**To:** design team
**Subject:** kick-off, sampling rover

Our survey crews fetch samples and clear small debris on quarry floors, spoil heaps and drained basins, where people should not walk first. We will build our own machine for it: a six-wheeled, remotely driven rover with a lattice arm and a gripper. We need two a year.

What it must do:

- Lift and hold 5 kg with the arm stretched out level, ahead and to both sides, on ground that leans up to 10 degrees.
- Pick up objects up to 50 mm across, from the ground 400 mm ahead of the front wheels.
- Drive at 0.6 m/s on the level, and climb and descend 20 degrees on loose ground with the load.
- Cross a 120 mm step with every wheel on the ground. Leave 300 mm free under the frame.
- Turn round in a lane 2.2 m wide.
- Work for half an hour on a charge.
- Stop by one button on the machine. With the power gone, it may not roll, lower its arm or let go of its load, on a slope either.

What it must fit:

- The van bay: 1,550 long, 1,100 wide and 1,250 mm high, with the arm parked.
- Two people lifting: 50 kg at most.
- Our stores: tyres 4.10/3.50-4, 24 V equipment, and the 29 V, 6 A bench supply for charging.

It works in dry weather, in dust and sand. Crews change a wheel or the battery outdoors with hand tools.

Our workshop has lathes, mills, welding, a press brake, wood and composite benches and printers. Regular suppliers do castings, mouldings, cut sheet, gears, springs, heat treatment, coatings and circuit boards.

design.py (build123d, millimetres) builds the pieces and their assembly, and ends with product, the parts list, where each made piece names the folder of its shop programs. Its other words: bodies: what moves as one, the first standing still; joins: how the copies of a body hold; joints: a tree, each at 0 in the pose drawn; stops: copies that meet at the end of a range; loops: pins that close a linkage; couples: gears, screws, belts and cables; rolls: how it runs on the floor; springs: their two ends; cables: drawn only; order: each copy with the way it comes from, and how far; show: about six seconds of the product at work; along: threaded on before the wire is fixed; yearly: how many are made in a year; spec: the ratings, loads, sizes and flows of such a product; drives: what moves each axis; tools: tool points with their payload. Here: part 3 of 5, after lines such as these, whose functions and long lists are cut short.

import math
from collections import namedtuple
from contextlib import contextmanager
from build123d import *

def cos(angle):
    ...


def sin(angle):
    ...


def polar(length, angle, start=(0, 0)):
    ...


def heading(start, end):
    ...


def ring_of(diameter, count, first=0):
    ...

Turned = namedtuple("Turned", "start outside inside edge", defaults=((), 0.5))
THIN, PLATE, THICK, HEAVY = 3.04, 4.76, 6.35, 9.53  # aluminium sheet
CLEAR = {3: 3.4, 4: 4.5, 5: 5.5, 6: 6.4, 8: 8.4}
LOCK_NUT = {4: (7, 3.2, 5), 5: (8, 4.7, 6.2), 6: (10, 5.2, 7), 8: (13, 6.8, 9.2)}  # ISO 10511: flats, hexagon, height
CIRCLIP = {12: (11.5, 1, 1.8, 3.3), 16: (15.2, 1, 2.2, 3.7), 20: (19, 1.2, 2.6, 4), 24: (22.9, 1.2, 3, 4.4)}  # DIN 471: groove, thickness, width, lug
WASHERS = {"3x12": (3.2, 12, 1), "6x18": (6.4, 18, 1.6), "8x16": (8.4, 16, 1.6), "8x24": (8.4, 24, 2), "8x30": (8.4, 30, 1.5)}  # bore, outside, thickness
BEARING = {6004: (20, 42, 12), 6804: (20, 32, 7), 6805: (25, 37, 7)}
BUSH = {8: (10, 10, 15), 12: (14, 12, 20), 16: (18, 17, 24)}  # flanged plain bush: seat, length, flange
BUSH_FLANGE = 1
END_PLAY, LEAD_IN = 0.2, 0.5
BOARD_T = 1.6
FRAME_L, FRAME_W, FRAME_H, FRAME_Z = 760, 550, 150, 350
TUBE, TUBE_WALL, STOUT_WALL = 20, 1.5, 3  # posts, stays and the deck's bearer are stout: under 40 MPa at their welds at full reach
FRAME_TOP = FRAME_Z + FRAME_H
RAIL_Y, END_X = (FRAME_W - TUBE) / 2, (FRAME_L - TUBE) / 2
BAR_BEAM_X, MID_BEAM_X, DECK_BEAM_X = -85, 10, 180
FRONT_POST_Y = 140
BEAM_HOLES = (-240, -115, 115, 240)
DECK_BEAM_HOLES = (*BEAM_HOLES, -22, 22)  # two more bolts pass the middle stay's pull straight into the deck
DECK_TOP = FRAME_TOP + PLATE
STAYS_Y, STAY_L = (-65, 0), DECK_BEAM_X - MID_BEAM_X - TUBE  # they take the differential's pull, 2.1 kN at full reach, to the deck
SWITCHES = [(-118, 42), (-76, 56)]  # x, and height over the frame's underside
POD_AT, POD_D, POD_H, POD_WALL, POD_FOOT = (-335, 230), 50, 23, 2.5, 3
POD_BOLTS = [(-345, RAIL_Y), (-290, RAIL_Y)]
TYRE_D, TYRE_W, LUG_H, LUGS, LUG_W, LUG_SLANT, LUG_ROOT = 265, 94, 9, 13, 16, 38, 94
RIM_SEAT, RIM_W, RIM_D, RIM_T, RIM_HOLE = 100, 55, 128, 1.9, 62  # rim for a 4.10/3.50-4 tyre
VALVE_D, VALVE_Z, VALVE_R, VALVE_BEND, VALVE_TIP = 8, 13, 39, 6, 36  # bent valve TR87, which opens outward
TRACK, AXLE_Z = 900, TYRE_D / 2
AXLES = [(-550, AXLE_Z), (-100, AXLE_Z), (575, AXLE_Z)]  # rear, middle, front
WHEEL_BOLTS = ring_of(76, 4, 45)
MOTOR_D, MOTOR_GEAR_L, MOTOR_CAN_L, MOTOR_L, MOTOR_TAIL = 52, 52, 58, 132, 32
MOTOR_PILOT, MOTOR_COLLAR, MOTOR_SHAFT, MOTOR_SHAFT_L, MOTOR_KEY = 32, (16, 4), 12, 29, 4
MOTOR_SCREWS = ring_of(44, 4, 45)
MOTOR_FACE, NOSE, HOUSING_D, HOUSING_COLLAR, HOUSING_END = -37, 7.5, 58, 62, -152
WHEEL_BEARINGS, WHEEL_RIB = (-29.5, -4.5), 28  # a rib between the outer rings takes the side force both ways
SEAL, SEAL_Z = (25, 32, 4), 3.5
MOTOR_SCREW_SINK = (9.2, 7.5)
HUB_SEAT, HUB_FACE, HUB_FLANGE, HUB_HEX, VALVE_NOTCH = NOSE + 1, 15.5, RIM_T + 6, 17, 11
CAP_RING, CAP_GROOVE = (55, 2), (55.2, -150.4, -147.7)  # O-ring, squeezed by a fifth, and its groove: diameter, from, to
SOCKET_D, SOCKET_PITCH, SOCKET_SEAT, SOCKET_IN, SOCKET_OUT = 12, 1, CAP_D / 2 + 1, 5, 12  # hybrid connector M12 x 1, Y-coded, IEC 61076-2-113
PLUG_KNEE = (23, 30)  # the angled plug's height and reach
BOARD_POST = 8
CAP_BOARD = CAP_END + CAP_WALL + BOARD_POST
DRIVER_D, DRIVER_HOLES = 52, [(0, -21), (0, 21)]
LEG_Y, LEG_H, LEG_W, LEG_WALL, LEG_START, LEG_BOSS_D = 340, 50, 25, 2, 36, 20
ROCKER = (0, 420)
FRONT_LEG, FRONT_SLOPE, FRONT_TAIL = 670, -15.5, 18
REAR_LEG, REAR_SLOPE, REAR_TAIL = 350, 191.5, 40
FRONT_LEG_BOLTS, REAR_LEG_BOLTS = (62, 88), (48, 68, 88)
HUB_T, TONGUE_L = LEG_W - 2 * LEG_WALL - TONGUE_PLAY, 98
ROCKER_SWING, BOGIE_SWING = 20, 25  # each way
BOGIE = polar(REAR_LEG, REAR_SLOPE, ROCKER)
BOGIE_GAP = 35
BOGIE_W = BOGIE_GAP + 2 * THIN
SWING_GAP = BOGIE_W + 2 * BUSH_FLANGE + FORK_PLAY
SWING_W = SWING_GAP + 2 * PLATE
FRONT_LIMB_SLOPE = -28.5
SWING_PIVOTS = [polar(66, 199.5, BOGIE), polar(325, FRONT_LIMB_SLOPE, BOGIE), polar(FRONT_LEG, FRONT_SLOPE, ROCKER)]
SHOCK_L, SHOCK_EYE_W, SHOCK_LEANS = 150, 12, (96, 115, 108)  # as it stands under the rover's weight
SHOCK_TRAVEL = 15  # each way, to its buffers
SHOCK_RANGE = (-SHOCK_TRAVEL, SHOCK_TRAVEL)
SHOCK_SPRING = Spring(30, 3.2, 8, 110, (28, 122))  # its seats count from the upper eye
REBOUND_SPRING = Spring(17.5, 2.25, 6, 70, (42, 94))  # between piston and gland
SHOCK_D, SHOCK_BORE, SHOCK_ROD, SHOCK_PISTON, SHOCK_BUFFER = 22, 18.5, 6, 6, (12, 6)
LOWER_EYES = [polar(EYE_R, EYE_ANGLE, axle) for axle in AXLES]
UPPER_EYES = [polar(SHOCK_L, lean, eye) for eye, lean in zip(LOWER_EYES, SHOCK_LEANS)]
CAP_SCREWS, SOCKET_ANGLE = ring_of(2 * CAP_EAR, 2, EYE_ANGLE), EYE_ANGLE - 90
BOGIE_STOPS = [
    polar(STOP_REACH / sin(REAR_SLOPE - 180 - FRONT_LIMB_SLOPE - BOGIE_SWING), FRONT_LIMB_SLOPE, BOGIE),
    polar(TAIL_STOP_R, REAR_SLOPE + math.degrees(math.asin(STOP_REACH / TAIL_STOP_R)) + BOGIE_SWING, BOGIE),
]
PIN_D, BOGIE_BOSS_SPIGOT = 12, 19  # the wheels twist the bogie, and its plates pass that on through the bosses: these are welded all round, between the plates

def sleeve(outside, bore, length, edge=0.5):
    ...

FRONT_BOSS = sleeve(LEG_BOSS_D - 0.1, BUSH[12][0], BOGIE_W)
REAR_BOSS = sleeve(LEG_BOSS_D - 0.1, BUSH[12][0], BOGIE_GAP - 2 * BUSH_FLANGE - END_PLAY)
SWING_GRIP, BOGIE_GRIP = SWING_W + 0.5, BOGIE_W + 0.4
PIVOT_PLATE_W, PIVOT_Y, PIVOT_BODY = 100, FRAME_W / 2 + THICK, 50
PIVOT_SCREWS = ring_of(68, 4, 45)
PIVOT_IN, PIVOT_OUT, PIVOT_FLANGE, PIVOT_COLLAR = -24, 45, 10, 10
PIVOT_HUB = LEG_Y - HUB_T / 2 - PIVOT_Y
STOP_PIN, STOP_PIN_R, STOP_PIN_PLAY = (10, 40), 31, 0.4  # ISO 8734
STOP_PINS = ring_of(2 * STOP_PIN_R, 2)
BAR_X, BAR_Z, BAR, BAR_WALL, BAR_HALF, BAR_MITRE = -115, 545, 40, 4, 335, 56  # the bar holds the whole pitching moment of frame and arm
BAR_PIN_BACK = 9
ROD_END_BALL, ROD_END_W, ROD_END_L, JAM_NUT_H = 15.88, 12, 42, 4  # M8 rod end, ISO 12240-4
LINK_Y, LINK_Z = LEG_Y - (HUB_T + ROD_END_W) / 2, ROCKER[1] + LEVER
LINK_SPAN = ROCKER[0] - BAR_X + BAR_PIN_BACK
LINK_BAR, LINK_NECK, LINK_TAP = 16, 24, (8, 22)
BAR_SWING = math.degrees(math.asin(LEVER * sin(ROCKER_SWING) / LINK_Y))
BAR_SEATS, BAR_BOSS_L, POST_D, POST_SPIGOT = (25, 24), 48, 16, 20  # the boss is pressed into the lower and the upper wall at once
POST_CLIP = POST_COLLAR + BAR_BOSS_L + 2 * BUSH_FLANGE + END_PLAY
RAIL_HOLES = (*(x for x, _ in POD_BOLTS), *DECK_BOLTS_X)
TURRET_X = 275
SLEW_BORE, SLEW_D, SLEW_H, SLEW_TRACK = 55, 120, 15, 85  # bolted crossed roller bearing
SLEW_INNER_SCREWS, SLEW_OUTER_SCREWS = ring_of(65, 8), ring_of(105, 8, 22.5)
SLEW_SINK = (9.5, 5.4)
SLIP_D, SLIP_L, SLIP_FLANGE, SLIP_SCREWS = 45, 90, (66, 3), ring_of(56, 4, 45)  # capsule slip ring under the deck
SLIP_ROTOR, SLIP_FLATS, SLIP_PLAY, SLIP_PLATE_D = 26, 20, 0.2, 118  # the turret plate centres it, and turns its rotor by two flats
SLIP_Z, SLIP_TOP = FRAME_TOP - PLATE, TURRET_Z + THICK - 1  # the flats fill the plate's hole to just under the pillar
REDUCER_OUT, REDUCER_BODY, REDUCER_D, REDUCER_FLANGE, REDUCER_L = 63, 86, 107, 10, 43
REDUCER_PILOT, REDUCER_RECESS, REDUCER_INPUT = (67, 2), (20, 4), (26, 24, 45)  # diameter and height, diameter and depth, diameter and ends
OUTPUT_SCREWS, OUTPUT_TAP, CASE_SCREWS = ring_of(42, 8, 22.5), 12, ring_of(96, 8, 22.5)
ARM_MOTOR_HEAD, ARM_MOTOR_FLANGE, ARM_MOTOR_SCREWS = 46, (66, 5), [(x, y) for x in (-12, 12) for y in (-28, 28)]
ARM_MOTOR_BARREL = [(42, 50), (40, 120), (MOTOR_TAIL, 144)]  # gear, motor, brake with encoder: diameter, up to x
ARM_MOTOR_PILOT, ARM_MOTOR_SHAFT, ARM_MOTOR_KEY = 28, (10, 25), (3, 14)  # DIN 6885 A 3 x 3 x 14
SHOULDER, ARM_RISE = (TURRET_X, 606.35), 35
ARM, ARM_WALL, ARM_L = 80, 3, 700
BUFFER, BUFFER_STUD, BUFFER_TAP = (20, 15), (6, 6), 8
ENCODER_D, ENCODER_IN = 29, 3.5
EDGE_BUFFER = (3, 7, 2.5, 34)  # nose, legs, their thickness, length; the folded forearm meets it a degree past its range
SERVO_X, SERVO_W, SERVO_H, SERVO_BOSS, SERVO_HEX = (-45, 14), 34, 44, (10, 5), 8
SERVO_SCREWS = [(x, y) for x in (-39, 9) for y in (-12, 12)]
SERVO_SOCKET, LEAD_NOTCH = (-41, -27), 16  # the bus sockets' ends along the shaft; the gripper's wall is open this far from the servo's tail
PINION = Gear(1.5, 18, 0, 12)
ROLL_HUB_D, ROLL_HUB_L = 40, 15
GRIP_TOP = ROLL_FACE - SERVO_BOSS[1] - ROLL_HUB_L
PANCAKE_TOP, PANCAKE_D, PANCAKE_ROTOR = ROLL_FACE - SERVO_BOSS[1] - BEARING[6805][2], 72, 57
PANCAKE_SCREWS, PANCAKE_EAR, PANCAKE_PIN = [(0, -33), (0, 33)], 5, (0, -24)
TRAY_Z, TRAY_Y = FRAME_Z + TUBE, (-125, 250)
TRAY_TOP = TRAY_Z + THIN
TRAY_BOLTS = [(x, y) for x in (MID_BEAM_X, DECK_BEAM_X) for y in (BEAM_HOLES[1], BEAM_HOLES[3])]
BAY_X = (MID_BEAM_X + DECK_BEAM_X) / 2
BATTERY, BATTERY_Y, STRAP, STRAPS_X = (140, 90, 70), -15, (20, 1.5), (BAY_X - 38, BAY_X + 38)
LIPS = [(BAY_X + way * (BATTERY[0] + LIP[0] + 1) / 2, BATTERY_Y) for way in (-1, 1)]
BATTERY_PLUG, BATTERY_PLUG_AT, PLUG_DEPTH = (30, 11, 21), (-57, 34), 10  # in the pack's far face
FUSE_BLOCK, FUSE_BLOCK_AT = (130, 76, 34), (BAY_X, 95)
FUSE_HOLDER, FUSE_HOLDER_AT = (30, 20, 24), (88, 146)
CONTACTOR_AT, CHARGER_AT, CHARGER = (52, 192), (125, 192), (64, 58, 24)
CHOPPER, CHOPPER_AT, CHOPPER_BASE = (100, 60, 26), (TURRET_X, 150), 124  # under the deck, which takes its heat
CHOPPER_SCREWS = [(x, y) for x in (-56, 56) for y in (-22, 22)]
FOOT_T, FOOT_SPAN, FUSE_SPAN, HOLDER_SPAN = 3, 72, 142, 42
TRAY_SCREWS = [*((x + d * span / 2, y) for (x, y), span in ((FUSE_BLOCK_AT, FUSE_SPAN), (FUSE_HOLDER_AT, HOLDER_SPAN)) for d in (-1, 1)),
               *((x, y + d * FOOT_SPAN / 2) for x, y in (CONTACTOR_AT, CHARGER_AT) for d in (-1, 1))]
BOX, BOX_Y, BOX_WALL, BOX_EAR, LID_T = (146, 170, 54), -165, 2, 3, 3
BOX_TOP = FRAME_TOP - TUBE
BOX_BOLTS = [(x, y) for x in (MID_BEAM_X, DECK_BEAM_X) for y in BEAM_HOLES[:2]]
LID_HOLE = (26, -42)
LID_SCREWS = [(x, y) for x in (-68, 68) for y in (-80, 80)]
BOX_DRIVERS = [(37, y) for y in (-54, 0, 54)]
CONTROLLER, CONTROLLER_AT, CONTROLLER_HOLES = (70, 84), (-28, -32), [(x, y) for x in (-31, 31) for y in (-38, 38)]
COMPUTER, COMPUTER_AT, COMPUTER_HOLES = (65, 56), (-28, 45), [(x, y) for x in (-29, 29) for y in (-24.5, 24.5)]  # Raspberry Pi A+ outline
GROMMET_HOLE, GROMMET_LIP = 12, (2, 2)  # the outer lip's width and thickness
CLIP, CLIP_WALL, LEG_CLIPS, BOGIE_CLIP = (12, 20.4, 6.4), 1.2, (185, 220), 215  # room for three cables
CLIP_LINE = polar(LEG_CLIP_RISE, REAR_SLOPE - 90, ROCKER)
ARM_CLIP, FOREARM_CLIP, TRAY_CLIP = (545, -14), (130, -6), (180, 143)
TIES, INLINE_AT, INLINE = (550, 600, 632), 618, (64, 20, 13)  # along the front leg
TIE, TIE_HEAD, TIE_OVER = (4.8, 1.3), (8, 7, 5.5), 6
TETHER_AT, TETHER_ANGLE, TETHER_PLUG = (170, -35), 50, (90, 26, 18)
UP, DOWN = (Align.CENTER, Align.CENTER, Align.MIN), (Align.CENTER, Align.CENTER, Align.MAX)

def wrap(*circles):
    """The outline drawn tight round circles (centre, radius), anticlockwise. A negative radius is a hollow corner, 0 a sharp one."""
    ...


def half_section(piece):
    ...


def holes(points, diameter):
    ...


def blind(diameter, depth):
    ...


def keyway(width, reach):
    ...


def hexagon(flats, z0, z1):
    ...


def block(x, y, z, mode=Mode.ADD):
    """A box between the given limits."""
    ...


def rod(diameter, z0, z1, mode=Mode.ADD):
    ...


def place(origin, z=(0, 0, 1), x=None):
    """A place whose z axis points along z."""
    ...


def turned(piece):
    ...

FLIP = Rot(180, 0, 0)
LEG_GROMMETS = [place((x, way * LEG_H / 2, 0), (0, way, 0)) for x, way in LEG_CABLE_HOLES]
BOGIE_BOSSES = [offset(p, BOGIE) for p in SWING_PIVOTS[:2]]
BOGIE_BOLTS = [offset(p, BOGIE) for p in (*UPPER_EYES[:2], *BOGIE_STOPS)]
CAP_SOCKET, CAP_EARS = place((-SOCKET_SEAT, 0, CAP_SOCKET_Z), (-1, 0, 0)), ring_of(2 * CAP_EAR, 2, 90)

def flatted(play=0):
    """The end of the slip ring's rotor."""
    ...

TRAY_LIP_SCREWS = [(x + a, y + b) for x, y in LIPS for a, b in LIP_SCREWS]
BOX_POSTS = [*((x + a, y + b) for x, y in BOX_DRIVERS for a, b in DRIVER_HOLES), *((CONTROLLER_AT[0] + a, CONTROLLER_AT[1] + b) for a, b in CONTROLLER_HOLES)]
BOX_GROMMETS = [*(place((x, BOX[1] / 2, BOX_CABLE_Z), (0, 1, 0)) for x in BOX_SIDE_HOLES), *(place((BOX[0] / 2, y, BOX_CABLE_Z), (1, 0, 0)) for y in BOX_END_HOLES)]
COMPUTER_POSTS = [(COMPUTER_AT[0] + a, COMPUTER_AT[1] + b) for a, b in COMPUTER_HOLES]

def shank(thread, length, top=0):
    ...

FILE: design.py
def make_lock_nut(thread):
    flats, body, height = LOCK_NUT[thread]
    with BuildPart() as nut:
        add(hexagon(flats, 0, body))
        with Locations((0, 0, body)):
            Cone(0.47 * flats, 0.4 * flats, height - body, align=UP)
        Hole(thread / 2)
    return nut.part


def make_thin_nut(thread):
    with BuildPart() as nut:
        add(hexagon(LOCK_NUT[thread][0], 0, thread / 2))
        Hole(thread / 2)
    return nut.part


def make_ring(bore, outside, z0, z1):
    """An insert, magnet, seal or bearing ring."""
    with BuildPart() as ring:
        rod(outside, z0, z1)
        if bore:
            Hole(bore / 2)
    return ring.part


def make_washer(name):
    bore, outside, thickness = WASHERS[name]
    return make_ring(bore, outside, 0, thickness)


def make_bearing_ring(number, outer):
    bore, outside, width = BEARING[number]
    split = bore + 0.32 * (outside - bore)
    return turned(sleeve(outside, split + 0.2, width, 0.3) if outer else sleeve(split, bore, width, 0.3))


def make_bush(bore):
    seat, length, flange = BUSH[bore]
    with BuildPart() as bush:
        rod(seat, BUSH_FLANGE - length, 0)
        chamfer(bush.edges().group_by(Axis.Z)[0], 0.4)
        rod(flange, 0, BUSH_FLANGE)
        Hole(bore / 2)
    return bush.part


def make_circlip(shaft):
    root, thickness, width, lug = CIRCLIP[shaft]
    with BuildPart() as ring:
        with BuildSketch():
            with Locations((0, 0.2 * width)):
                Circle(root / 2 + 0.8 * width)
            Rectangle(3 * lug, root / 2 + lug, align=(Align.CENTER, Align.MAX))
            Circle(root / 2 + lug, mode=Mode.INTERSECT)
            Circle(root / 2, mode=Mode.SUBTRACT)
            Rectangle(0.8 * lug, shaft, align=(Align.CENTER, Align.MAX), mode=Mode.SUBTRACT)
        extrude(amount=thickness)
    return ring.part


def make_buffer():
    with BuildPart() as buffer:
        rod(BUFFER[0], 0, BUFFER[1])
        fillet(buffer.edges().group_by(Axis.Z)[-1], 1.5)
        shank(*BUFFER_STUD)
    return buffer.part


def make_edge_buffer():  # the edge of the wall that it sits on is x = 0
    nose, legs, thickness, length = EDGE_BUFFER
    with BuildPart() as buffer:
        block((-legs, nose), (-ARM_WALL - thickness, thickness), (-length / 2, length / 2))
        fillet(buffer.edges().filter_by(Axis.Z), 1)
        block((-legs, 0), (-ARM_WALL, 0), (-length / 2, length / 2), Mode.SUBTRACT)
    return buffer.part


def make_stop_pin():  # its lead-in stands on z = 0
    diameter, length = STOP_PIN
    with BuildPart() as dowel:
        rod(diameter, 2, length)
        fillet(dowel.edges().group_by(Axis.Z)[-1], 0.8)
        Cone(diameter / 2 - 0.5, diameter / 2, 2, align=UP)
    return dowel.part


def make_o_ring():
    bore, cord = CAP_RING
    with BuildPart() as ring:
        Torus((bore + cord) / 2, cord / 2)
    return ring.part


def make_rod_end():  # the ball's bore runs along z, the stud along +x
    with BuildPart() as eye:
        rod(24, -4.5, 4.5)
        fillet(eye.edges().filter_by(GeomType.CIRCLE), 1.3)
        with Locations(place((ROD_END_L, 0, 0), (-1, 0, 0))):
            rod(8, 0, ROD_END_L - 9)
        Sphere(ROD_END_BALL / 2 + 0.03, mode=Mode.SUBTRACT)
    return eye.part


def make_rod_end_ball():
    with BuildPart() as ball:
        Sphere(ROD_END_BALL / 2)
        rod(20, -ROD_END_W / 2, ROD_END_W / 2, Mode.INTERSECT)
        Hole(4)
    return ball.part


def shock_eye(z):
    with Locations(place((0, 0, z), (1, 0, 0))):
        Cylinder(7.5, SHOCK_EYE_W - 0.4)
        Hole(5)


def make_shock_bush():
    return make_ring(6.05, 9.95, -SHOCK_EYE_W / 2, SHOCK_EYE_W / 2)


SHOCK_BUFFERS = (REBOUND_SPRING.seats[0] + SHOCK_TRAVEL, SHOCK_SPRING.seats[1] - SHOCK_BUFFER[1])  # against topping out, and against bottoming
SHOCK_GLAND = SHOCK_BUFFERS[1] - SHOCK_TRAVEL


def make_shock_body():  # the upper eye is the origin, its bolt lies along x
    collar, floor = SHOCK_SPRING.seats[0], REBOUND_SPRING.seats[1]
    with BuildPart() as body:
        rod(9, 5.5, 15)
        shock_eye(0)
        rod(SHOCK_D, 15, SHOCK_GLAND)
        rod(SHOCK_SPRING.outside + 1, collar - 4, collar)  # preload collar
        rod(SHOCK_BORE, 18, floor, Mode.SUBTRACT)
        rod(SHOCK_BUFFER[0], SHOCK_BUFFERS[0] + SHOCK_BUFFER[1], floor)  # the rod's guide
        rod(SHOCK_ROD + 0.1, SHOCK_BUFFERS[0], SHOCK_GLAND, Mode.SUBTRACT)
    return body.part


def make_shock_rod():
    piston, seat = REBOUND_SPRING.seats[0], SHOCK_SPRING.seats[1]
    with BuildPart() as part:
        rod(SHOCK_BORE - 0.1, piston - SHOCK_PISTON, piston)
        rod(SHOCK_ROD, piston, seat)
        rod(SHOCK_SPRING.outside + 1, seat, seat + 3)
        rod(9, seat, SHOCK_L - 5.5)
        shock_eye(SHOCK_L)
    return part.part


def make_shock_buffer():
    return make_ring(SHOCK_ROD + 0.1, SHOCK_BUFFER[0], 0, SHOCK_BUFFER[1])


def make_spring(spring):
    return make_ring(spring.outside - 2 * spring.wire, spring.outside, 0, spring.seats[1] - spring.seats[0])

def tyre_section(inset, radius, bottom):
    with BuildSketch(Plane.XZ) as sketch:
        top = TYRE_D / 2 - inset[0]
        with Locations(((top + bottom) / 2, 0)):
            RectangleRounded(top - bottom, TYRE_W - 2 * inset[1], radius)
    return sketch.sketch


def air_section(inset):
    """The room inside the tyre, which narrows toward the beads."""
    crown, bead = (TYRE_D / 2 - LUG_H - 30, 14), (RIM_SEAT / 2 + 10, 13)
    return Plane.XZ * wrap(((bead[0], -bead[1]), 6 - inset), ((crown[0], -crown[1]), 25 - inset), (crown, 25 - inset), (bead, 6 - inset))


def make_tyre():
    seat, reach = RIM_SEAT / 2, TYRE_W / 2 + 1
    lean = reach * math.tan(math.radians(LUG_SLANT)) / 2
    with BuildPart() as tyre:
        revolve(tyre_section((LUG_H, 3), 30, seat + 3), Axis.Z)
        rod(RIM_D - 4, -RIM_W / 2, RIM_W / 2)  # beads
        for way in (1, -1):  # two staggered rows of chevron bars
            with BuildSketch(*(Plane((*polar(LUG_ROOT, at), 0), (*polar(1, at + 90), 0), (*polar(1, at), 0)) for at in ((k + way / 4 + 0.5) * 360 / LUGS for k in range(LUGS)))):
                Polygon((-lean - LUG_W / 2, -4 * way), (-lean + LUG_W / 2, -4 * way), (lean + LUG_W * 0.7, way * reach), (lean - LUG_W * 0.7, way * reach), align=None)
            extrude(amount=50)
        revolve(tyre_section((0, 0), 22, seat - 20), Axis.Z, mode=Mode.INTERSECT)
        revolve(air_section(0), Axis.Z, mode=Mode.SUBTRACT)
        rod(RIM_SEAT + 16, -17.5, 17.5, Mode.SUBTRACT)  # open between the beads
        for way in (1, -1):
            with BuildSketch(Plane.XZ):  # room for the rim
                Polygon((0, 0), (seat, 0), (seat, way * (RIM_W / 2 - 2.5)), (seat + 2.5, way * RIM_W / 2), (RIM_D / 2 + 0.5, way * (RIM_W / 2 + 2.5)), (RIM_D / 2 + 0.5, way * TYRE_W), (0, way * TYRE_W), align=None)
            revolve(axis=Axis.Z, mode=Mode.SUBTRACT)
    return tyre.part


def make_inner_tube():
    seat = RIM_SEAT / 2
    with BuildPart() as tube:
        revolve(air_section(0.02), Axis.Z)
        with BuildLine(Plane.XZ) as stem:
            FilletPolyline((seat + 8, VALVE_Z), (VALVE_R, VALVE_Z), (VALVE_R, VALVE_TIP), radius=VALVE_BEND)
        with BuildSketch(Plane((seat + 8, 0, VALVE_Z), z_dir=(1, 0, 0))):
            Circle(VALVE_D / 2)
        sweep(path=stem.wire())
        revolve(air_section(1.5), Axis.Z, mode=Mode.SUBTRACT)
    return tube.part


def motor_shaft(diameter, length, collar, key, key_at):
    with BuildPart() as shaft:
        revolve(half_section(Turned(-8, [(MOTOR_COLLAR[0], collar), (diameter, length)])), Axis.Z)
        with BuildSketch(Plane((diameter / 2 - 0.6 * key[0], 0, key_at), (0, 0, 1), (1, 0, 0))):
            SlotOverall(key[1], key[0] - 0.02)
        extrude(amount=key[0])
    return shaft.part


def make_gear_motor():
    with BuildPart() as case:
        rod(MOTOR_D, -MOTOR_GEAR_L, 0)
        chamfer(case.edges(), 0.5)
        rod(MOTOR_D - 2, -MOTOR_GEAR_L - MOTOR_CAN_L, -MOTOR_GEAR_L)
        rod(MOTOR_TAIL, -MOTOR_L, -MOTOR_GEAR_L - MOTOR_CAN_L)
        rod(MOTOR_PILOT - 0.05, 0, 3)
        rod(MOTOR_COLLAR[0] + 0.1, -8, 3, Mode.SUBTRACT)
        with Locations(*MOTOR_SCREWS):
            blind(5, 10)
    return case.part


def make_gear_motor_shaft():
    return motor_shaft(MOTOR_SHAFT, MOTOR_SHAFT_L, MOTOR_COLLAR[1], (MOTOR_KEY, 18), 17)


def make_arm_motor():
    half = ARM_MOTOR_HEAD / 2
    with BuildPart() as case:
        block((-half, half), (-half, half), (-ARM_MOTOR_HEAD, 0))
        fillet(case.edges().filter_by(Axis.Y).group_by(Axis.Z)[0].sort_by(Axis.X)[0], 12)
        with BuildSketch():
            RectangleRounded(ARM_MOTOR_HEAD, ARM_MOTOR_FLANGE[0], 4)
        extrude(amount=-ARM_MOTOR_FLANGE[1])
        with Locations(place((0, 0, -half), (1, 0, 0))):
            for diameter, to in ARM_MOTOR_BARREL:
                rod(diameter, half, to)
        rod(ARM_MOTOR_PILOT, 0, 3)
        rod(ARM_MOTOR_SHAFT[0] + 0.1, -8, 3, Mode.SUBTRACT)
        rod(MOTOR_COLLAR[0] + 0.1, -8, -3.9, Mode.SUBTRACT)
        holes(ARM_MOTOR_SCREWS, CLEAR[4])
    return case.part


def make_arm_motor_shaft():
    return motor_shaft(*ARM_MOTOR_SHAFT, -4, ARM_MOTOR_KEY, 12)


def reducer_output(play=0):
    return half_section(Turned(0, [(REDUCER_OUT + 2 * play, 6 - play), (70 + 2 * play, 10 + play), (REDUCER_OUT + 2 * play, 14 + play), (30 + 2 * play, REDUCER_INPUT[1] - 0.5)], edge=0))


def reducer_input(play=0):
    diameter, start, end = REDUCER_INPUT
    return half_section(Turned(start - 10 * play, [(diameter + 2 * play, 32 - play), (30 + 2 * play, 36 + play), (diameter + 2 * play, end)], edge=0))


def make_reducer_case():
    with BuildPart() as case:
        revolve(half_section(Turned(2, [(REDUCER_BODY, REDUCER_L - REDUCER_FLANGE), (REDUCER_D, REDUCER_L), (REDUCER_PILOT[0], REDUCER_L + REDUCER_PILOT[1])])), Axis.Z)
        for part in (reducer_output, reducer_input):
            revolve(part(0.05), Axis.Z, mode=Mode.SUBTRACT)
        holes(CASE_SCREWS, 5)
    return case.part


def make_reducer_output():
    with BuildPart() as output:
        revolve(reducer_output(), Axis.Z)
        with Locations(FLIP):
            blind(*REDUCER_RECESS)
            with Locations(*OUTPUT_SCREWS):
                blind(8, OUTPUT_TAP)
    return output.part


def make_reducer_input():
    with BuildPart() as hub:
        revolve(reducer_input(), Axis.Z)
        Hole(ARM_MOTOR_SHAFT[0] / 2 + 0.01)
        keyway(ARM_MOTOR_KEY[0], ARM_MOTOR_SHAFT[0] / 2 + 1.4)
    return hub.part


def make_slip_ring_case():  # it hangs from z = 0
    with BuildPart() as case:
        rod(SLIP_D, -SLIP_L, 0)
        rod(SLIP_FLANGE[0], -SLIP_FLANGE[1], 0)
        blind(SLIP_ROTOR + 0.1, 20)
        rod(SLIP_ROTOR + 6.1, -20, -13.9, Mode.SUBTRACT)
        holes(SLIP_SCREWS, CLEAR[4])
    return case.part


def make_slip_ring_rotor():
    top = SLIP_TOP - SLIP_Z
    with BuildPart() as rotor:
        rod(SLIP_ROTOR + 6, -20, -14)
        rod(SLIP_ROTOR, -14, top - THICK)
        extrude(Plane.XY.offset(top - THICK) * flatted(), THICK)
        chamfer(rotor.edges().group_by(Axis.Z)[-1], LEAD_IN)
    return rotor.part


def pancake_rotor(play=0):
    with BuildPart() as rotor:
        rod(PANCAKE_ROTOR + 2 * play, GRIP_TOP + 0.2, PANCAKE_TOP - 3 + play)
        rod(PANCAKE_ROTOR + 3 + 2 * play, PANCAKE_TOP - 5.5 - play, PANCAKE_TOP - 4 + play)
    return rotor.part


def make_pancake_case():
    room = pancake_rotor(0.1)
    with BuildPart() as case:
        rod(PANCAKE_D, GRIP_TOP + 0.6, PANCAKE_TOP)
        add(room, mode=Mode.SUBTRACT)
        rod(33, GRIP_TOP, PANCAKE_TOP, Mode.SUBTRACT)
        with Locations(*((x, y, PANCAKE_TOP) for x, y in PANCAKE_SCREWS)):
            blind(3, 6)
    return case.part


def make_pancake_rotor():
    disc = pancake_rotor()
    with BuildPart() as rotor:
        add(disc)
        rod(ROLL_HUB_D + 0.4, GRIP_TOP, PANCAKE_TOP, Mode.SUBTRACT)
        with Locations(PANCAKE_PIN):
            rod(3, GRIP_TOP - 3, GRIP_TOP + 0.2)
    return rotor.part


def make_cap_socket():
    with BuildPart() as socket:
        rod(SOCKET_D, -SOCKET_IN, SOCKET_OUT)
        add(hexagon(15, 0, 2.5))
        with Locations((0, 0, SOCKET_OUT)):
            blind(9, 8)
    return socket.part


def make_cap_plug():
    height, reach = PLUG_KNEE
    with BuildPart() as plug:
        rod(13, 16, height + 6.5)
        fillet(plug.edges().group_by(Axis.Z)[-1], 2)
        rod(15, 4, 16)  # coupling nut
        rod(SOCKET_D, 4, SOCKET_OUT, Mode.SUBTRACT)
        with Locations(place((0, 0, height), (1, 0, 0))):
            rod(11, 0, reach)
    return plug.part


def make_servo():
    with BuildPart() as case:
        block(SERVO_X, (-SERVO_W / 2, SERVO_W / 2), (-SERVO_H, 0))
        fillet(case.edges().filter_by(Axis.Z), 3)
        rod(SERVO_BOSS[0] + 0.1, -6, 0, Mode.SUBTRACT)
        with Locations(*SERVO_SCREWS):
            blind(3, 6)
        for way in (-1, 1):
            block((SERVO_X[0], SERVO_X[0] + 10), (way * 14, way * SERVO_W / 2), SERVO_SOCKET, Mode.SUBTRACT)  # bus sockets, in and out
    return case.part


def make_servo_output():
    end = SERVO_BOSS[1] + PINION.z1 - 0.3
    with BuildPart() as output:
        rod(SERVO_BOSS[0], -6, SERVO_BOSS[1])
        add(hexagon(SERVO_HEX, SERVO_BOSS[1], end))
        with Locations((0, 0, end)):
            blind(3, 9)
    return output.part


def make_slew_ring(outer):
    track, roller, middle = SLEW_TRACK / 2, 4.2, SLEW_H / 2
    edge, far = (track + 0.25, SLEW_D / 2) if outer else (track - 0.25, SLEW_BORE / 2)
    ridge = track + roller + 0.25 * outer
    with BuildPart() as ring:
        with BuildSketch(Plane.XZ):
            Polygon((far, 0), (edge, 0), (edge, middle - roller), (ridge, middle), (edge, middle + roller), (edge, SLEW_H), (far, SLEW_H), align=None)
        revolve(axis=Axis.Z)
        if outer:
            with Locations(*((x, y, SLEW_H) for x, y in SLEW_OUTER_SCREWS)):
                Hole(CLEAR[5] / 2)
                blind(*SLEW_SINK)
        else:
            holes(SLEW_INNER_SCREWS, 5)
    return ring.part


def make_encoder():
    with BuildPart() as encoder:
        rod(ENCODER_D + 3, 0, 3)
        chamfer(encoder.edges().group_by(Axis.Z)[-1], 1.5)
        rod(ENCODER_D - 0.05, -ENCODER_IN, 0)
        rod(10, 3, 6)  # its plug
    return encoder.part


def make_home_sensor():
    with BuildPart() as sensor:
        rod(8, -20, PLATE + SLEW_H - 1)
        add(hexagon(13, -4, 0))
    return sensor.part


def make_stop_body():
    with BuildPart() as body:
        rod(29.5, 0, 11)
        fillet(body.edges().group_by(Axis.Z)[-1], 1.2)
        rod(22, -13, 0)
        rod(18.3, 5, 11, Mode.SUBTRACT)
    return body.part


def make_stop_head():
    with BuildPart() as head:
        rod(40, 20, 39)
        fillet(head.edges().group_by(Axis.Z)[-1], 9.5)
        fillet(head.edges().group_by(Axis.Z)[0], 1.5)
        rod(18.2, 10, 20)
    return head.part


def make_stop_contacts():
    with BuildPart() as contacts:
        block((-14.5, 14.5), (-14.5, 14.5), (-19, -13))
        fillet(contacts.edges().filter_by(Axis.Z), 2)
        block((-10, 10), (-19, 19), (-47, -19))
    return contacts.part


def make_toggle_switch():
    with BuildPart() as switch:
        block((-6.5, 6.5), (-4, 4), (-13, -THIN))
        block((-5, 5), (-0.4, 0.4), (-18, -13))
        rod(6, -THIN, 5)
        rod(3, 5, 14.5)
    return switch.part


BATTERY_SOCKET = Pos(BATTERY_PLUG_AT[0], BATTERY[1] / 2 - PLUG_DEPTH + BATTERY_PLUG[0] / 2, BATTERY_PLUG_AT[1]) * Rot(0, 0, 90)


def make_battery():
    with BuildPart() as battery:
        Box(*BATTERY, align=UP)
        fillet(battery.edges().filter_by(Axis.Z), 5)
        with Locations(BATTERY_SOCKET):
            Box(*BATTERY_PLUG, align=UP, mode=Mode.SUBTRACT)
    return battery.part


def band(width, height, thickness, length):
    """A strap drawn tight round a rectangle that stands on z = 0; it is length wide along x."""
    with BuildPart() as strap:
        with BuildSketch(Plane.YZ):
            with Locations((0, height / 2)):
                RectangleRounded(width + 2 * thickness, height + 2 * thickness, thickness)
                Rectangle(width, height, mode=Mode.SUBTRACT)
        extrude(amount=length / 2, both=True)
    return strap.part


def make_battery_strap():
    return band(BATTERY[1], BATTERY[2] + THIN, STRAP[1], STRAP[0])


def make_cable_tie(over):
    with BuildPart() as tie:
        add(band(LEG_W, LEG_H + over, TIE[1], TIE[0]))
        with Locations((0, 0, LEG_H + over)):
            Box(*TIE_HEAD, align=UP)
    return tie.part


def make_grommet(hole, bore, panel):
    width, lip = GROMMET_LIP
    with BuildPart() as grommet:
        rod(hole + 2 * width, 0, lip)
        fillet(grommet.edges().group_by(Axis.Z)[-1], 1)
        rod(hole, -panel, 0)
        with Locations((0, 0, -panel)):
            Cone(hole / 2 - 0.5, hole / 2 + 0.7, 3, align=DOWN)  # the lip that is pushed through
        Hole(bore / 2)
    return grommet.part


def make_cable_clip():
    length, width, height = CLIP
    with BuildPart() as clip:
        Box(length, width + 2 * CLIP_WALL, height + 2 * CLIP_WALL, align=UP)
        fillet(clip.edges().filter_by(Axis.X).group_by(Axis.Z)[-1], 2)
        with Locations((0, 0, CLIP_WALL)):
            Box(*CLIP, align=UP, mode=Mode.SUBTRACT)
    return clip.part


def feet(span, along_x):
    with BuildSketch() as sketch:
        SlotOverall(span + 12, 18, rotation=0 if along_x else 90)
        with Locations(*ring_of(span, 2, 0 if along_x else 90)):
            Circle(CLEAR[4] / 2, mode=Mode.SUBTRACT)
    return sketch.sketch


def make_fuse_block():
    with BuildPart() as fuses:
        Box(FUSE_BLOCK[0], FUSE_BLOCK[1], 18, align=UP)
        Box(FUSE_BLOCK[0] - 10, FUSE_BLOCK[1] - 34, FUSE_BLOCK[2], align=UP)  # fuses under their cover, between two rows of terminals
        fillet(fuses.edges().filter_by(Axis.Z), 3)
        extrude(feet(FUSE_SPAN, True), FOOT_T)
    return fuses.part


def make_fuse_holder():
    with BuildPart() as holder:
        Box(*FUSE_HOLDER, align=UP)
        fillet(holder.edges().filter_by(Axis.Z), 2)
        extrude(feet(HOLDER_SPAN, True), FOOT_T)
    return holder.part


def make_contactor():
    with BuildPart() as contactor:
        rod(42, 0, 44)
        extrude(feet(FOOT_SPAN, False), FOOT_T)
        with Locations((0, -11), (0, 11)):
            rod(6, 44, 54)  # main studs
    return contactor.part


def make_charger():
    with BuildPart() as charger:
        Box(*CHARGER, align=UP)
        with Locations((0, 0, CHARGER[2])):
            with GridLocations(8, 0, 7, 1):
                Box(4, CHARGER[1], 6, align=DOWN, mode=Mode.SUBTRACT)  # fins
        extrude(feet(FOOT_SPAN, False), FOOT_T)
    return charger.part


def make_chopper():
    with BuildPart() as chopper:
        Box(*CHOPPER, align=UP)
        with Locations((8, 0, CHOPPER[2])):
            with GridLocations(8, 0, 10, 1):
                Box(4, CHOPPER[1], 6, align=DOWN, mode=Mode.SUBTRACT)  # fins, beside its terminals
        with BuildSketch():
            RectangleRounded(CHOPPER_BASE, CHOPPER[1], 4)
        extrude(amount=FOOT_T)
        holes(CHOPPER_SCREWS, CLEAR[4])
    return chopper.part


def make_computer():
    with BuildPart() as computer:
        with BuildSketch():
            RectangleRounded(*COMPUTER, 3)
        extrude(amount=BOARD_T)
        block((18, 32), (-7, 7), (BOARD_T, 8))  # USB socket
        block((-25, 25), (22, 27), (BOARD_T, 10))  # pin header
        block((-14, 0), (-7, 7), (BOARD_T, 3.5))
        holes(COMPUTER_HOLES, 2.75)
    return computer.part


def make_plug(size):
    with BuildPart() as plug:
        Box(*size, align=UP)
        chamfer(plug.edges().filter_by(Axis.X), 2)
        with Locations((0, 0, size[2])):
            Box(1, size[1], 1, align=DOWN, mode=Mode.SUBTRACT)  # where its halves meet
    return plug.part


# ================================================================ where each copy lies, in the order of assembly
# Welds are TIG fillets. Glue is epoxy, or the own tape of a cable clip. Screws in tapped metal get medium thread locker.
AT, BODIES, STEPS, GROUPS, HARDWARE = {}, {"frame": []}, [[]], [], {}
JOINS, JOINTS, STOPS, LOOPS, COUPLES, SPRINGS, DRIVES, WHEELS = [], [], [], [], [], [], [], []
SIDES = {"right": -1, "left": 1}
STATIONS = ("rear", "middle", "front")
SCREWS = {"Cap": "ISO4762 M", "Button": "ISO7380 M", "Sunk": "ISO10642 M", "Set": "ISO4026 M", "Tapping": "TAPPING "}
ORIGIN = Location()


def point(at, *local):
    return [round(v, 3) for v in (at * Pos(*local)).position]


def direction(at, way=(0, 0, 1)):
    return [round(v, 5) for v in (at * Pos(*way)).position - at.position]


def across(where, y, out=-1, angle=0):
    """A place at where = (x, z) and y; its z axis points along out * y, its x axis lies at angle in the side view."""
    return place((where[0], y, where[1]), (0, out, 0), (cos(angle), 0, sin(angle)))


def up(z):
    return Pos(0, 0, z)


def under(z):
    return Pos(0, 0, z) * FLIP


def spread(at, points, z=0, flip=False):
    return [at * Pos(x, y, z) * (FLIP if flip else ORIGIN) for x, y in points]


def note(name, body, at):
    AT.setdefault(name, []).append(at)
    BODIES.setdefault(body, []).append(f"{name}-{len(AT[name])}")
    return BODIES[body][-1]


def way_in(at, out):
    """out is one straight move, or a list of them, from a copy's place outward in the axes of at."""
    if isinstance(out, str):
        return {"in_place": out}
    if isinstance(out, list):
        return {"path": [direction(at, move) for move in out]}
    return {"from": direction(at, tuple(Vector(out).normalized())), "travel": round(Vector(out).length, 1)}


def step(copies, how):
    STEPS[-1].append({"put": copies, **(how if STEPS[-1] else {})})


def put(name, body, *places, out=(0, 0, 60), joined=None):
    """Puts copies of a piece on a body; joined is a kind of join and the copies that each is joined to."""
    copies, batches = [note(name, body, at) for at in places], {}
    for copy, at in zip(copies, places):
        how = way_in(at, out)
        batches.setdefault(str(how), (how, []))[1].append(copy)
        JOINS.extend([copy, other, joined[0]] for other in (joined or ())[1:])
    for how, batch in batches.values():
        step(batch, how)
    return copies[0] if len(copies) == 1 else copies


def unit(at, out, *parts):
    """Puts the parts (name, body, and a place if it is not at) of a bought unit in one step."""
    copies = [note(name, body, own[0] if own else at) for name, body, *own in parts]
    step(copies, way_in(at, out))
    return copies


@contextmanager
def group(name, at, out):
    """What is put inside is built aside, and then comes in as one."""
    STEPS.append([])
    yield
    GROUPS.append({"group": name, "steps": STEPS.pop()})
    step([f"@{name}"], way_in(at, out))


def screws(kind, thread, length, body, *places, way=None):
    name = f"{kind} screw {'' if kind == 'Tapping' else 'M'}{thread}x{length}"
    HARDWARE[name] = {"bought": f"{SCREWS[kind]}{thread}x{length}"}
    return put(name, body, *places, out=way or (0, 0, length + 1))


def bolts(thread, length, grip, body, *places, aside=()):
    """Cap screws with lock nuts; aside is the rest of a nut's way out of the frame."""
    screws("Cap", thread, length, body, *places)
    off = (0, 0, length - grip + 4)
    put(f"Lock nut M{thread}", body, *(at * under(-grip) for at in places), out=[off, *aside] if aside else off)


def end_screw(washer, length, body, at, kind="Button"):
    """A screw and a wide washer in the end of a shaft."""
    put(f"Washer {washer}", body, at, out=(0, 0, 10))
    screws(kind, int(washer[0]), length, body, at * up(WASHERS[washer][2]))


def bearing(number, at, fixed, turning, out=(0, 0, 30), seat=None, shaft=None):
    outer, inner = unit(at, out, (f"Bearing {number} outer", fixed), (f"Bearing {number} inner", turning))
    if seat:
        JOINS.append([outer, seat, "press"])
    if shaft:
        JOINS.append([shaft, inner, "press"])
    return outer, inner


def bushes(bore, body, boss, at, length):
    for end in (at * up(length), at * FLIP):
        put(f"Bush {bore}", body, end, out=(0, 0, BUSH[bore][1]), joined=("press", boss))


def circlip(diameter, body, at, shaft, travel=6):
    """A circlip in the groove that begins at the place at, and goes on toward its -z."""
    put(f"Circlip {diameter}", body, at * under(-0.05), out=(0, 0, travel), joined=("snap", shaft))


def hinge(name, on, at, limits=None, axis=(0, 0, 1), moves=None, **more):
    JOINTS.append({"name": name, "type": "hinge", "on": on, "moves": moves or name, "at": point(at), "axis": direction(at, axis),
                   **({"range": [round(v, 2) for v in limits]} if limits else {}), **more})


def drive(joint, motor, rated, peak, speed):
    """Every motor has a brake that a spring closes. The servos are entered as braked too, but such drives are still to be found."""
    DRIVES.append({"joint": joint, "by": motor, "rated": rated, "peak": peak, "speed": speed, "brake": True})


def mesh_angle(gear, pinion, toward, tooth=0):
    """The angle of a pinion that stands in the direction toward from its gear, whose first tooth points to tooth."""
    return (toward + 180 + 180 / pinion.teeth + (toward - tooth) * gear.teeth / pinion.teeth) % 360


# ---------------------------------------------------------------- frame
def build_frame():
    low, high = FRAME_Z + TUBE / 2, FRAME_TOP - TUBE / 2
    rails, beams = {}, {}
    bearers = {where: ("Bearer", BEAM_HOLES) for where in ((low, MID_BEAM_X), (low, DECK_BEAM_X), (high, MID_BEAM_X), (high, END_X))}
    bearers[high, DECK_BEAM_X] = ("Deck bearer", DECK_BEAM_HOLES)
    for name, z, stations in (("Bottom rail", low, (-END_X, MID_BEAM_X, DECK_BEAM_X, END_X)), ("Top rail", high, (-END_X, BAR_BEAM_X, MID_BEAM_X, DECK_BEAM_X, END_X))):
        rails[z, -1] = put(name, "frame", Pos(0, -RAIL_Y, z))
        for x in stations:
            member, sleeves = bearers.get((z, x), ("Cross member", ()))
            beams[z, x] = put(member, "frame", Pos(x, 0, z) * Rot(0, 0, 90), joined=("weld", rails[z, -1]))
            put("Frame sleeve", "frame", *(Pos(x, y, z - TUBE / 2) for y in sleeves), joined=("weld", beams[z, x]))
        rails[z, 1] = put(name, "frame", Pos(0, RAIL_Y, z), joined=("weld", *(beams[z, x] for x in stations)))
        if z == low:
            feet = [*((x, s * RAIL_Y) for x in (-END_X, DECK_BEAM_X, END_X) for s in (-1, 1)), *((END_X, s * FRONT_POST_Y) for s in (-1, 1))]
            posts = put("Post", "frame", *(Pos(x, y, (low + high) / 2) * Rot(0, -90, 0) for x, y in feet), out=(60, 0, 0))
    for post, (x, y) in zip(posts, feet):
        JOINS.extend([post, rails[z, y / RAIL_Y] if abs(y) == RAIL_Y else beams[z, x], "weld"] for z in (low, high))
    for s in SIDES.values():
        put("Frame sleeve", "frame", *(Pos(x, s * RAIL_Y, FRAME_TOP - TUBE) for x in RAIL_HOLES), joined=("weld", rails[high, s]))
        put("Pivot plate", "frame", across(ROCKER, s * (FRAME_W + THICK) / 2 + THICK / 2), out=(0, 0, -40 * s), joined=("weld", rails[low, s], rails[high, s]))
    put("Stay", "frame", *(Pos(BAY_X, y, high) for y in STAYS_Y), joined=("weld", beams[high, MID_BEAM_X], beams[high, DECK_BEAM_X]))
    put("Saddle", "frame", Pos(BAR_X, 0, FRAME_TOP), joined=("weld", beams[high, BAR_BEAM_X], beams[high, MID_BEAM_X]))
    put("Switch panel", "frame", PANEL, joined=("weld", rails[low, 1]))
    return beams[high, BAR_BEAM_X]


PANEL = across((0, FRAME_Z), FRAME_W / 2 - TUBE)
PACK = Pos(BAY_X, BATTERY_Y, TRAY_TOP)
CONTROL_BOX = Pos(BAY_X, BOX_Y, BOX_TOP - BOX[2])
TETHER = Pos(*TETHER_AT) * Rot(0, 0, TETHER_ANGLE)
FRAME_CLIPS = {s: place((BAR_BEAM_X, s * 190, FRAME_TOP - TUBE), (0, 0, -1), (0, s, 0)) for s in SIDES.values()}
STOP_BUTTON = Pos(*POD_AT, FRAME_TOP + POD_H)


def build_electrics(clip_beam):
    with group("battery tray", ORIGIN, [(0, 0, 10), (-600, 0, 0)]):
        tray = put("Tray", "frame", up(TRAY_Z))
        for name, where in (("Fuse block", FUSE_BLOCK_AT), ("Fuse holder", FUSE_HOLDER_AT), ("Contactor", CONTACTOR_AT), ("Charger", CHARGER_AT)):
            put(name, "frame", Pos(*where, TRAY_TOP))
        bolts(4, 12, THIN + FOOT_T, "frame", *spread(ORIGIN, TRAY_SCREWS, TRAY_Z, flip=True))
        put("Cable clip", "frame", Pos(*TRAY_CLIP, TRAY_TOP), out=(0, 0, 20), joined=("glue", tray))
        put("Battery lip", "frame", *spread(ORIGIN, LIPS, TRAY_TOP), out=(0, 0, 20))
        screws("Sunk", 4, 10, "frame", *spread(ORIGIN, TRAY_LIP_SCREWS, TRAY_Z, flip=True))
        battery = put("Battery", "frame", PACK, out=[(0, 0, HEAVY + 1), (-160, 0, 0)])  # it is changed over the lip, toward the open rear bay
        put("Battery strap", "frame", *(Pos(x, BATTERY_Y, TRAY_Z) for x in STRAPS_X), out="tied", joined=("tie", battery))
        put("Battery plug", "frame", PACK * BATTERY_SOCKET, out=(PLUG_DEPTH + 1, 0, 0), joined=("press", battery))  # its sprung contacts hold it
    bolts(5, 30, THIN + TUBE, "frame", *spread(ORIGIN, TRAY_BOLTS, FRAME_Z, flip=True))
    with group("control box", ORIGIN, (-600, 0, 0)):
        box = put("Control box", "frame", CONTROL_BOX)
        put("Grommet", "frame", *(CONTROL_BOX * at for at in BOX_GROMMETS), out=(0, 0, 10), joined=("snap", box))
        floor = BOX_WALL + BOARD_POST
        put("Driver board", "frame", *spread(CONTROL_BOX, BOX_DRIVERS, floor))
        put("Controller board", "frame", CONTROL_BOX * Pos(*CONTROLLER_AT, floor))
        put("Computer", "frame", CONTROL_BOX * Pos(*COMPUTER_AT, floor))
        screws("Tapping", 2.9, 9.5, "frame", *spread(CONTROL_BOX, BOX_POSTS, floor + BOARD_T))
        screws("Tapping", 2.2, 6.5, "frame", *spread(CONTROL_BOX, COMPUTER_POSTS, floor + BOARD_T))
    bolts(5, 30, TUBE + BOX_EAR, "frame", *spread(ORIGIN, BOX_BOLTS[:2], FRAME_TOP), aside=[(-420, 0, 0)])
    with group("lid", ORIGIN, (0, 0, 60)):
        lid = put("Box lid", "frame", CONTROL_BOX * up(BOX[2]))
        put("Lid grommet", "frame", CONTROL_BOX * Pos(*LID_HOLE, BOX[2] + LID_T), out=(0, 0, 10), joined=("snap", lid))
    screws("Tapping", 2.9, 9.5, "frame", *spread(CONTROL_BOX, LID_SCREWS, BOX[2] + LID_T))
    put("Toggle switch", "frame", *spread(PANEL, SWITCHES, THIN), out=[(0, 0, -45), (0, 150, 0)])
    put("Switch nut", "frame", *spread(PANEL, SWITCHES, THIN), out=(0, 0, 20))
    put("Cable clip", "frame", *FRAME_CLIPS.values(), out=(0, 0, 20), joined=("glue", clip_beam))
    put("Tether plug", "frame", TETHER)  # it lies on the floor for the bench supply, and is tied up for driving
    with group("stop button", ORIGIN, (0, 0, 60)):
        put("Stop pod", "frame", Pos(*POD_AT, FRAME_TOP))
        unit(STOP_BUTTON, (0, 0, 30), ("Stop button body", "frame"), ("Stop button head", "frame"))
        put("Stop button nut", "frame", STOP_BUTTON, out=(0, 0, -30))
        put("Stop button contacts", "frame", STOP_BUTTON, out=(0, 0, -30))
    bolts(5, 30, POD_FOOT + TUBE, "frame", *spread(ORIGIN, POD_BOLTS, FRAME_TOP + POD_FOOT))


# ---------------------------------------------------------------- suspension and wheels
def shock_bolt(spacer, gap, grip, length, body, where, s):
    """The bolt through a shock's eye, with a spacer on each side of the eye."""
    for y in (gap / 2, -SHOCK_EYE_W / 2):
        put(spacer, body, across(where, s * LEG_Y + y), out=(*SPACER_WAY[spacer], 0))
    bolts(6, length, grip, body, across(where, s * (LEG_Y + grip / 2), s))


SPACER_WAY = {"Lower spacer": (0, -60), "Bogie spacer": (-70, -25), "Lug spacer": (60, -20)}


def swing_travel(station, stroke):
    """How far a swing arm turns, anticlockwise in the side view, when its shock grows by stroke."""
    pivot, lower, upper = SWING_PIVOTS[station], LOWER_EYES[station], UPPER_EYES[station]
    a, b = math.dist(pivot, lower), math.dist(pivot, upper)
    apart = [math.degrees(math.acos((a * a + b * b - c * c) / (2 * a * b))) for c in (SHOCK_L, SHOCK_L + stroke)]
    return (apart[0] - apart[1]) * math.copysign(1, sin(heading(pivot, upper) - heading(pivot, lower)))


def wheel_place(station, s):
    return across(AXLES[station], s * TRACK / 2, s)


def cap_place(station, s):
    return across(AXLES[station], s * TRACK / 2, s, SOCKET_ANGLE + 180)


def plug_place(station, s):
    """The plug's cable leaves toward the swing arm's pivot."""
    return cap_place(station, s) * CAP_SOCKET * Rot(0, 0, -90 * s)

def build_wheel(side, station, carrier):
    s, name = SIDES[side], f"{side} {STATIONS[station]}"
    swing, wheel, axle, cap = f"{name} swing", f"{name} wheel", wheel_place(station, s), cap_place(station, s)
    pivot, lower, upper = SWING_PIVOTS[station], LOWER_EYES[station], UPPER_EYES[station]
    with group(f"{name} drive", across(AXLES[station], 0), (*polar(90, heading(pivot, AXLES[station])), 0)):
        housing = put("Drive housing", swing, axle)
        plates = [put(f"{STATIONS[station].capitalize()} swing plate", swing, across(AXLES[station], s * (LEG_Y + way * (SWING_GAP + PLATE) / 2) + PLATE / 2),
                      out=(0, 0, -100 * s * way), joined=("weld", housing)) for way in (1, -1)]
        with group(f"{name} axle", axle, (0, 0, 60)):  # a tube on the outboard bearing's outer ring presses it into the housing
            shaft = put("Wheel axle", wheel, axle)
            bearing(6804, axle * up(WHEEL_BEARINGS[1]), swing, wheel, (0, 0, -40), housing, shaft)
        bearing(6804, axle * up(WHEEL_BEARINGS[0]), swing, wheel, (0, 0, HOUSING_END), housing, shaft)  # by both rings at once, with the axle's end on the anvil
        circlip(20, wheel, axle * up(WHEEL_BEARINGS[0]), shaft, -HOUSING_END)
        put("Shaft seal", swing, axle * up(SEAL_Z), joined=("press", housing))
        motor = unit(axle * up(MOTOR_FACE), (0, 0, HOUSING_END), ("Wheel motor", swing), ("Wheel motor shaft", wheel))  # its key only drives the axle
        screws("Cap", 5, 45, swing, *spread(axle, MOTOR_SCREWS, NOSE - MOTOR_SCREW_SINK[1]))
        put("O-ring", swing, axle * up(sum(CAP_GROOVE[1:]) / 2), out=(0, 0, -25))
        with group(f"{name} cap", cap, (0, 0, -40)):
            put("Motor cap", swing, cap)
            put("Cap socket", swing, cap * CAP_SOCKET, out=(0, 0, 10))
            put("Driver board", swing, cap * up(CAP_BOARD))
            screws("Tapping", 2.9, 9.5, swing, *spread(cap, DRIVER_HOLES, CAP_BOARD + BOARD_T))
        screws("Cap", 4, 20, swing, *spread(cap, CAP_EARS, HOUSING_END, flip=True))
    pin_at = across(pivot, s * (LEG_Y + SWING_W / 2), s)
    circlip(PIN_D, swing, pin_at * up(-SWING_GRIP), put("Swing pin", swing, pin_at, joined=("press", plates[0])))
    hinge(swing, carrier, across(pivot, s * LEG_Y), sorted(swing_travel(station, end) for end in SHOCK_RANGE))

    shock = place((upper[0], s * LEG_Y, upper[1]), (lower[0] - upper[0], 0, lower[1] - upper[1]), (0, 1, 0))
    damper, plunger = f"{name} damper", f"{name} plunger"
    body, piston, spring, rebound, top_out, bump, *_ = unit(
        shock, (0, 0, SHOCK_L + 20), ("Shock body", damper), ("Shock rod", plunger),
        ("Shock spring", damper, shock * up(SHOCK_SPRING.seats[0])), ("Rebound spring", damper, shock * up(REBOUND_SPRING.seats[0])),
        ("Shock buffer", damper, shock * up(SHOCK_BUFFERS[0])), ("Shock buffer", plunger, shock * up(SHOCK_BUFFERS[1])),
        ("Shock bush", carrier, across(upper, s * LEG_Y)), ("Shock bush", swing, across(lower, s * LEG_Y)))
    shock_bolt(*(("Lug spacer", LEG_W, LEG_W + 2 * THIN, 40) if station == 2 else ("Bogie spacer", BOGIE_GAP, BOGIE_W, 50)), carrier, upper, s)
    shock_bolt("Lower spacer", SWING_GAP, SWING_W, 65, swing, lower, s)
    hinge(damper, carrier, across(upper, s * LEG_Y))
    JOINTS.append({"name": plunger, "type": "slide", "on": damper, "moves": plunger, "at": point(shock, 0, 0, SHOCK_GLAND), "axis": direction(shock), "range": list(SHOCK_RANGE)})
    STOPS.extend({"joint": plunger, "at": at, "between": pair} for at, pair in zip(SHOCK_RANGE, ([bump, body], [piston, top_out])))
    LOOPS.append({"between": [plunger, swing], "at": point(shock, 0, 0, SHOCK_L), "axis": [0, 1, 0]})
    for copy, (start, end), first, second in ((spring, SHOCK_SPRING.seats, damper, plunger), (rebound, REBOUND_SPRING.seats, plunger, damper)):
        SPRINGS.append({"copy": copy, "from": [first, point(shock, 0, 0, start)], "to": [second, point(shock, 0, 0, end)]})

    with group(wheel, axle, (0, 0, 60)):
        tyre = put("Tyre", wheel, across(AXLES[station], s * TRACK / 2))
        put("Inner tube", wheel, axle, out="threaded")  # it is tucked into the tyre, flat
        for half, at in (("Rim half", axle), ("Inner rim half", axle * FLIP)):
            put(half, wheel, at, joined=("press", tyre))  # 0.5 bar in the tube presses the beads on the flanges
        put("Wheel hub", wheel, axle, out=(0, 0, 80))  # it sits on the axle's hexagon, so one screw frees the wheel
        screws("Cap", 5, 10, wheel, *spread(axle, WHEEL_BOLTS, -RIM_T, flip=True))
    end_screw("8x24", 16, wheel, axle * up(HUB_FACE))
    put("Cap plug", swing, plug_place(station, s), out=(0, 0, 12))
    hinge(wheel, swing, across(AXLES[station], s * TRACK / 2, 1))
    drive(wheel, motor, 15, 30, 288)
    WHEELS.append([wheel, tyre])


def leg_place(s, slope=FRONT_SLOPE):
    return across(ROCKER, s * LEG_Y, -1, slope)


def clip_place(s, start, slope, along, width):
    """On the inner face of a leg or limb."""
    return across(polar(along, slope, start), s * (LEG_Y - width / 2), -s, slope)


def build_rocker(side):
    s, rocker, bogie = SIDES[side], f"{side} rocker", f"{side} bogie"
    pivot, middle = across(ROCKER, s * PIVOT_Y, s), across(ROCKER, s * LEG_Y)
    with group(f"{side} pivot", pivot, (0, 0, 60)):
        housing = put("Pivot housing", "frame", pivot)
        rings = [bearing(6004, at, "frame", rocker, seat=housing)[1] for at in (pivot * under(PIVOT_IN + 12), pivot * up(PIVOT_OUT - 12))]
        circlip(20, rocker, pivot * up(PIVOT_IN), put("Rocker axle", rocker, pivot, out=(0, 0, 90), joined=("press", *rings)))
    screws("Cap", 6, 16, "frame", *spread(pivot, PIVOT_SCREWS, -THICK, flip=True), way=[(0, 0, 50), (-450, 0, 0)])
    with group(rocker, pivot, (0, 0, 40)):
        hub = put("Rocker hub", rocker, middle)
        dowels = put("Stop pin", rocker, *spread(pivot, STOP_PINS, PIVOT_HUB + HUB_T - STOP_PIN[1]), out=(0, 0, STOP_PIN[1] + 5), joined=("press", hub))
        legs = {}
        for name, slope, boss, length, where in (("Front", FRONT_SLOPE, FRONT_BOSS, FRONT_LEG, FRONT_LEG_BOLTS), ("Rear", REAR_SLOPE, REAR_BOSS, REAR_LEG, REAR_LEG_BOLTS)):
            at, width = leg_place(s, slope), boss.outside[0][1]
            with group(f"{side} {name.lower()} leg", at, (80, 0, 0)):
                legs[name] = put(f"{name} leg", rocker, at)
                seat = at * Pos(length, 0, -width / 2)
                sleeve_copy = put(f"{name} boss", rocker, seat, joined=("weld", legs[name]))
                if name == "Front":
                    for y in (LEG_W / 2 + THIN, -LEG_W / 2):
                        put("Shock lug", rocker, across(UPPER_EYES[2], s * LEG_Y + y, -1, slope), out=(0, -60, 0), joined=("weld", legs[name]))
                    put("Grommet", rocker, *(at * hole for hole in LEG_GROMMETS), out=(0, 0, 10), joined=("snap", legs[name]))
                bushes(PIN_D, rocker, sleeve_copy, seat, width)
            bolts(6, 35, LEG_W, rocker, *(across(polar(x, slope, ROCKER), s * (LEG_Y + LEG_W / 2), s) for x in where))
    end_screw("8x24", 16, rocker, pivot * up(PIVOT_HUB + HUB_T))
    hinge(rocker, "frame", middle, (-ROCKER_SWING, ROCKER_SWING))
    STOPS.extend({"joint": rocker, "at": at, "between": [dowel, housing]} for at, dowel in zip((-ROCKER_SWING, ROCKER_SWING), dowels))

    with group(bogie, across(BOGIE, 0), (0, -120, 0)):
        plates = [put("Bogie plate", bogie, across(BOGIE, s * LEG_Y + BOGIE_W / 2))]
        centre = across(BOGIE, s * LEG_Y)
        bosses = put("Bogie boss", bogie, *spread(centre, BOGIE_BOSSES), joined=("weld", plates[0]))
        plates.append(put("Bogie plate", bogie, centre * up(BOGIE_GAP / 2), joined=("weld", *bosses)))
        stops = put("Bogie stop", bogie, *spread(centre, BOGIE_BOLTS[2:], -BOGIE_GAP / 2), out=(0, -60, 0))
        bolts(6, 50, BOGIE_W, bogie, *(across(where, s * (LEG_Y + BOGIE_W / 2), s) for where in BOGIE_STOPS))
        for boss, at in zip(bosses, spread(centre, BOGIE_BOSSES, -BOGIE_W / 2)):
            bushes(PIN_D, bogie, boss, at, BOGIE_W)
    pin_at = across(BOGIE, s * (LEG_Y + BOGIE_W / 2), s)
    circlip(PIN_D, bogie, pin_at * up(-BOGIE_GRIP), put("Bogie pin", bogie, pin_at, joined=("press", plates[s < 0])))
    hinge(bogie, rocker, centre, (-BOGIE_SWING, BOGIE_SWING))
    STOPS.extend({"joint": bogie, "at": at, "between": [stop, legs["Rear"]]} for at, stop in zip((BOGIE_SWING, -BOGIE_SWING), stops))
    for station, carrier in enumerate((bogie, bogie, rocker)):
        build_wheel(side, station, carrier)

    put("Cable clip", rocker, *(clip_place(s, CLIP_LINE, REAR_SLOPE, x, LEG_W) for x in LEG_CLIPS), out=(0, 0, 20), joined=("glue", legs["Rear"]))
    put("Cable clip", bogie, clip_place(s, BOGIE, FRONT_LIMB_SLOPE, BOGIE_CLIP, BOGIE_W), out=(0, 0, 20), joined=("glue", plates[s > 0]))
    plug = put("Inline plug", rocker, leg_place(s) * place((INLINE_AT, LEG_H / 2, 0), (0, 1, 0)))
    for x, name in zip(TIES, ("Cable tie", "Plug tie", "Plug tie")):
        put(name, rocker, leg_place(s) * place((x, -LEG_H / 2, 0), (0, 1, 0)), out="tied", joined=("tie", legs["Front"], *([plug] if name == "Plug tie" else [])))


def build_differential():
    foot, bar_at = Pos(BAR_X, 0, DECK_TOP), Pos(BAR_X, 0, BAR_Z) * Rot(0, 0, 90)
    post = put("Bar post", "frame", foot)
    end_screw("8x30", 16, "frame", foot * under(-PLATE))
    with group("differential bar", ORIGIN, (0, 0, 70)):
        bar = put("Differential bar", "differential", bar_at)
        boss = put("Bar boss", "differential", bar_at, out=(0, 0, -60), joined=("press", bar))  # a weld would soften the bar where it bends most
        circlip(BAR_SEATS[1], "differential", bar_at * under(BAR / 2), boss)
        bushes(POST_D, "differential", boss, bar_at * up(-BAR_BOSS_L / 2), BAR_BOSS_L)
    circlip(POST_D, "frame", foot * under(POST_CLIP), post)
    hinge("differential", "frame", bar_at, (-BAR_SWING, BAR_SWING))
    for side, s in SIDES.items():
        link, rocker = f"{side} link", f"{side} rocker"
        front, rear = place((ROCKER[0], s * LINK_Y, LINK_Z), (0, 1, 0), (-1, 0, 0)), Pos(BAR_X - BAR_PIN_BACK, s * LINK_Y, LINK_Z)
        put("Link sleeve", "differential", rear * up(ROD_END_W / 2), out=(0, 0, -50))
        with group(link, ORIGIN, (0, -20 * s, -25)):
            put("Link", link, Pos(ROCKER[0] - LINK_SPAN / 2, s * LINK_Y, LINK_Z))
            for at, body, end in ((front, rocker, "front"), (rear, "differential", "rear")):
                with group(f"{link} {end} end", at, (-25, 0, 0)):
                    unit(at, (0, 0, 20), ("Rod end", link), ("Rod end ball", body))
                    put("Jam nut", link, at * place((LINK_NECK - JAM_NUT_H, 0, 0), (1, 0, 0)), out=(0, 0, 25))
        bolts(8, 45, HUB_T + ROD_END_W, rocker, across((ROCKER[0], LINK_Z), s * (LEG_Y + HUB_T / 2), s))
        grip = BAR_Z + BAR / 2 - LINK_Z + ROD_END_W / 2
        bolts(8, 80, grip, "differential", rear * up(grip - ROD_END_W / 2))
        JOINTS.append({"name": link, "type": "ball", "on": rocker, "moves": link, "at": point(front), "axis": [0, 1, 0], "range": {"tilt": [-3, 3], "lean": [-3, 3], "turn": [-25, 25]}})
        LOOPS.append({"between": [link, "differential"], "type": "ball", "at": point(rear), "axis": [0, 0, 1]})


# ---------------------------------------------------------------- turntable and arm
TURNTABLE, CHOPPER_PLACE = Pos(TURRET_X, 0, DECK_TOP), Pos(*CHOPPER_AT) * under(FRAME_TOP)
TURRET = across(SHOULDER, 0, 1, 180)
UPPER_ARM = TURRET * Rot(0, 0, ARM_RISE)
ELBOW = UPPER_ARM * Pos(ARM_L, 0)
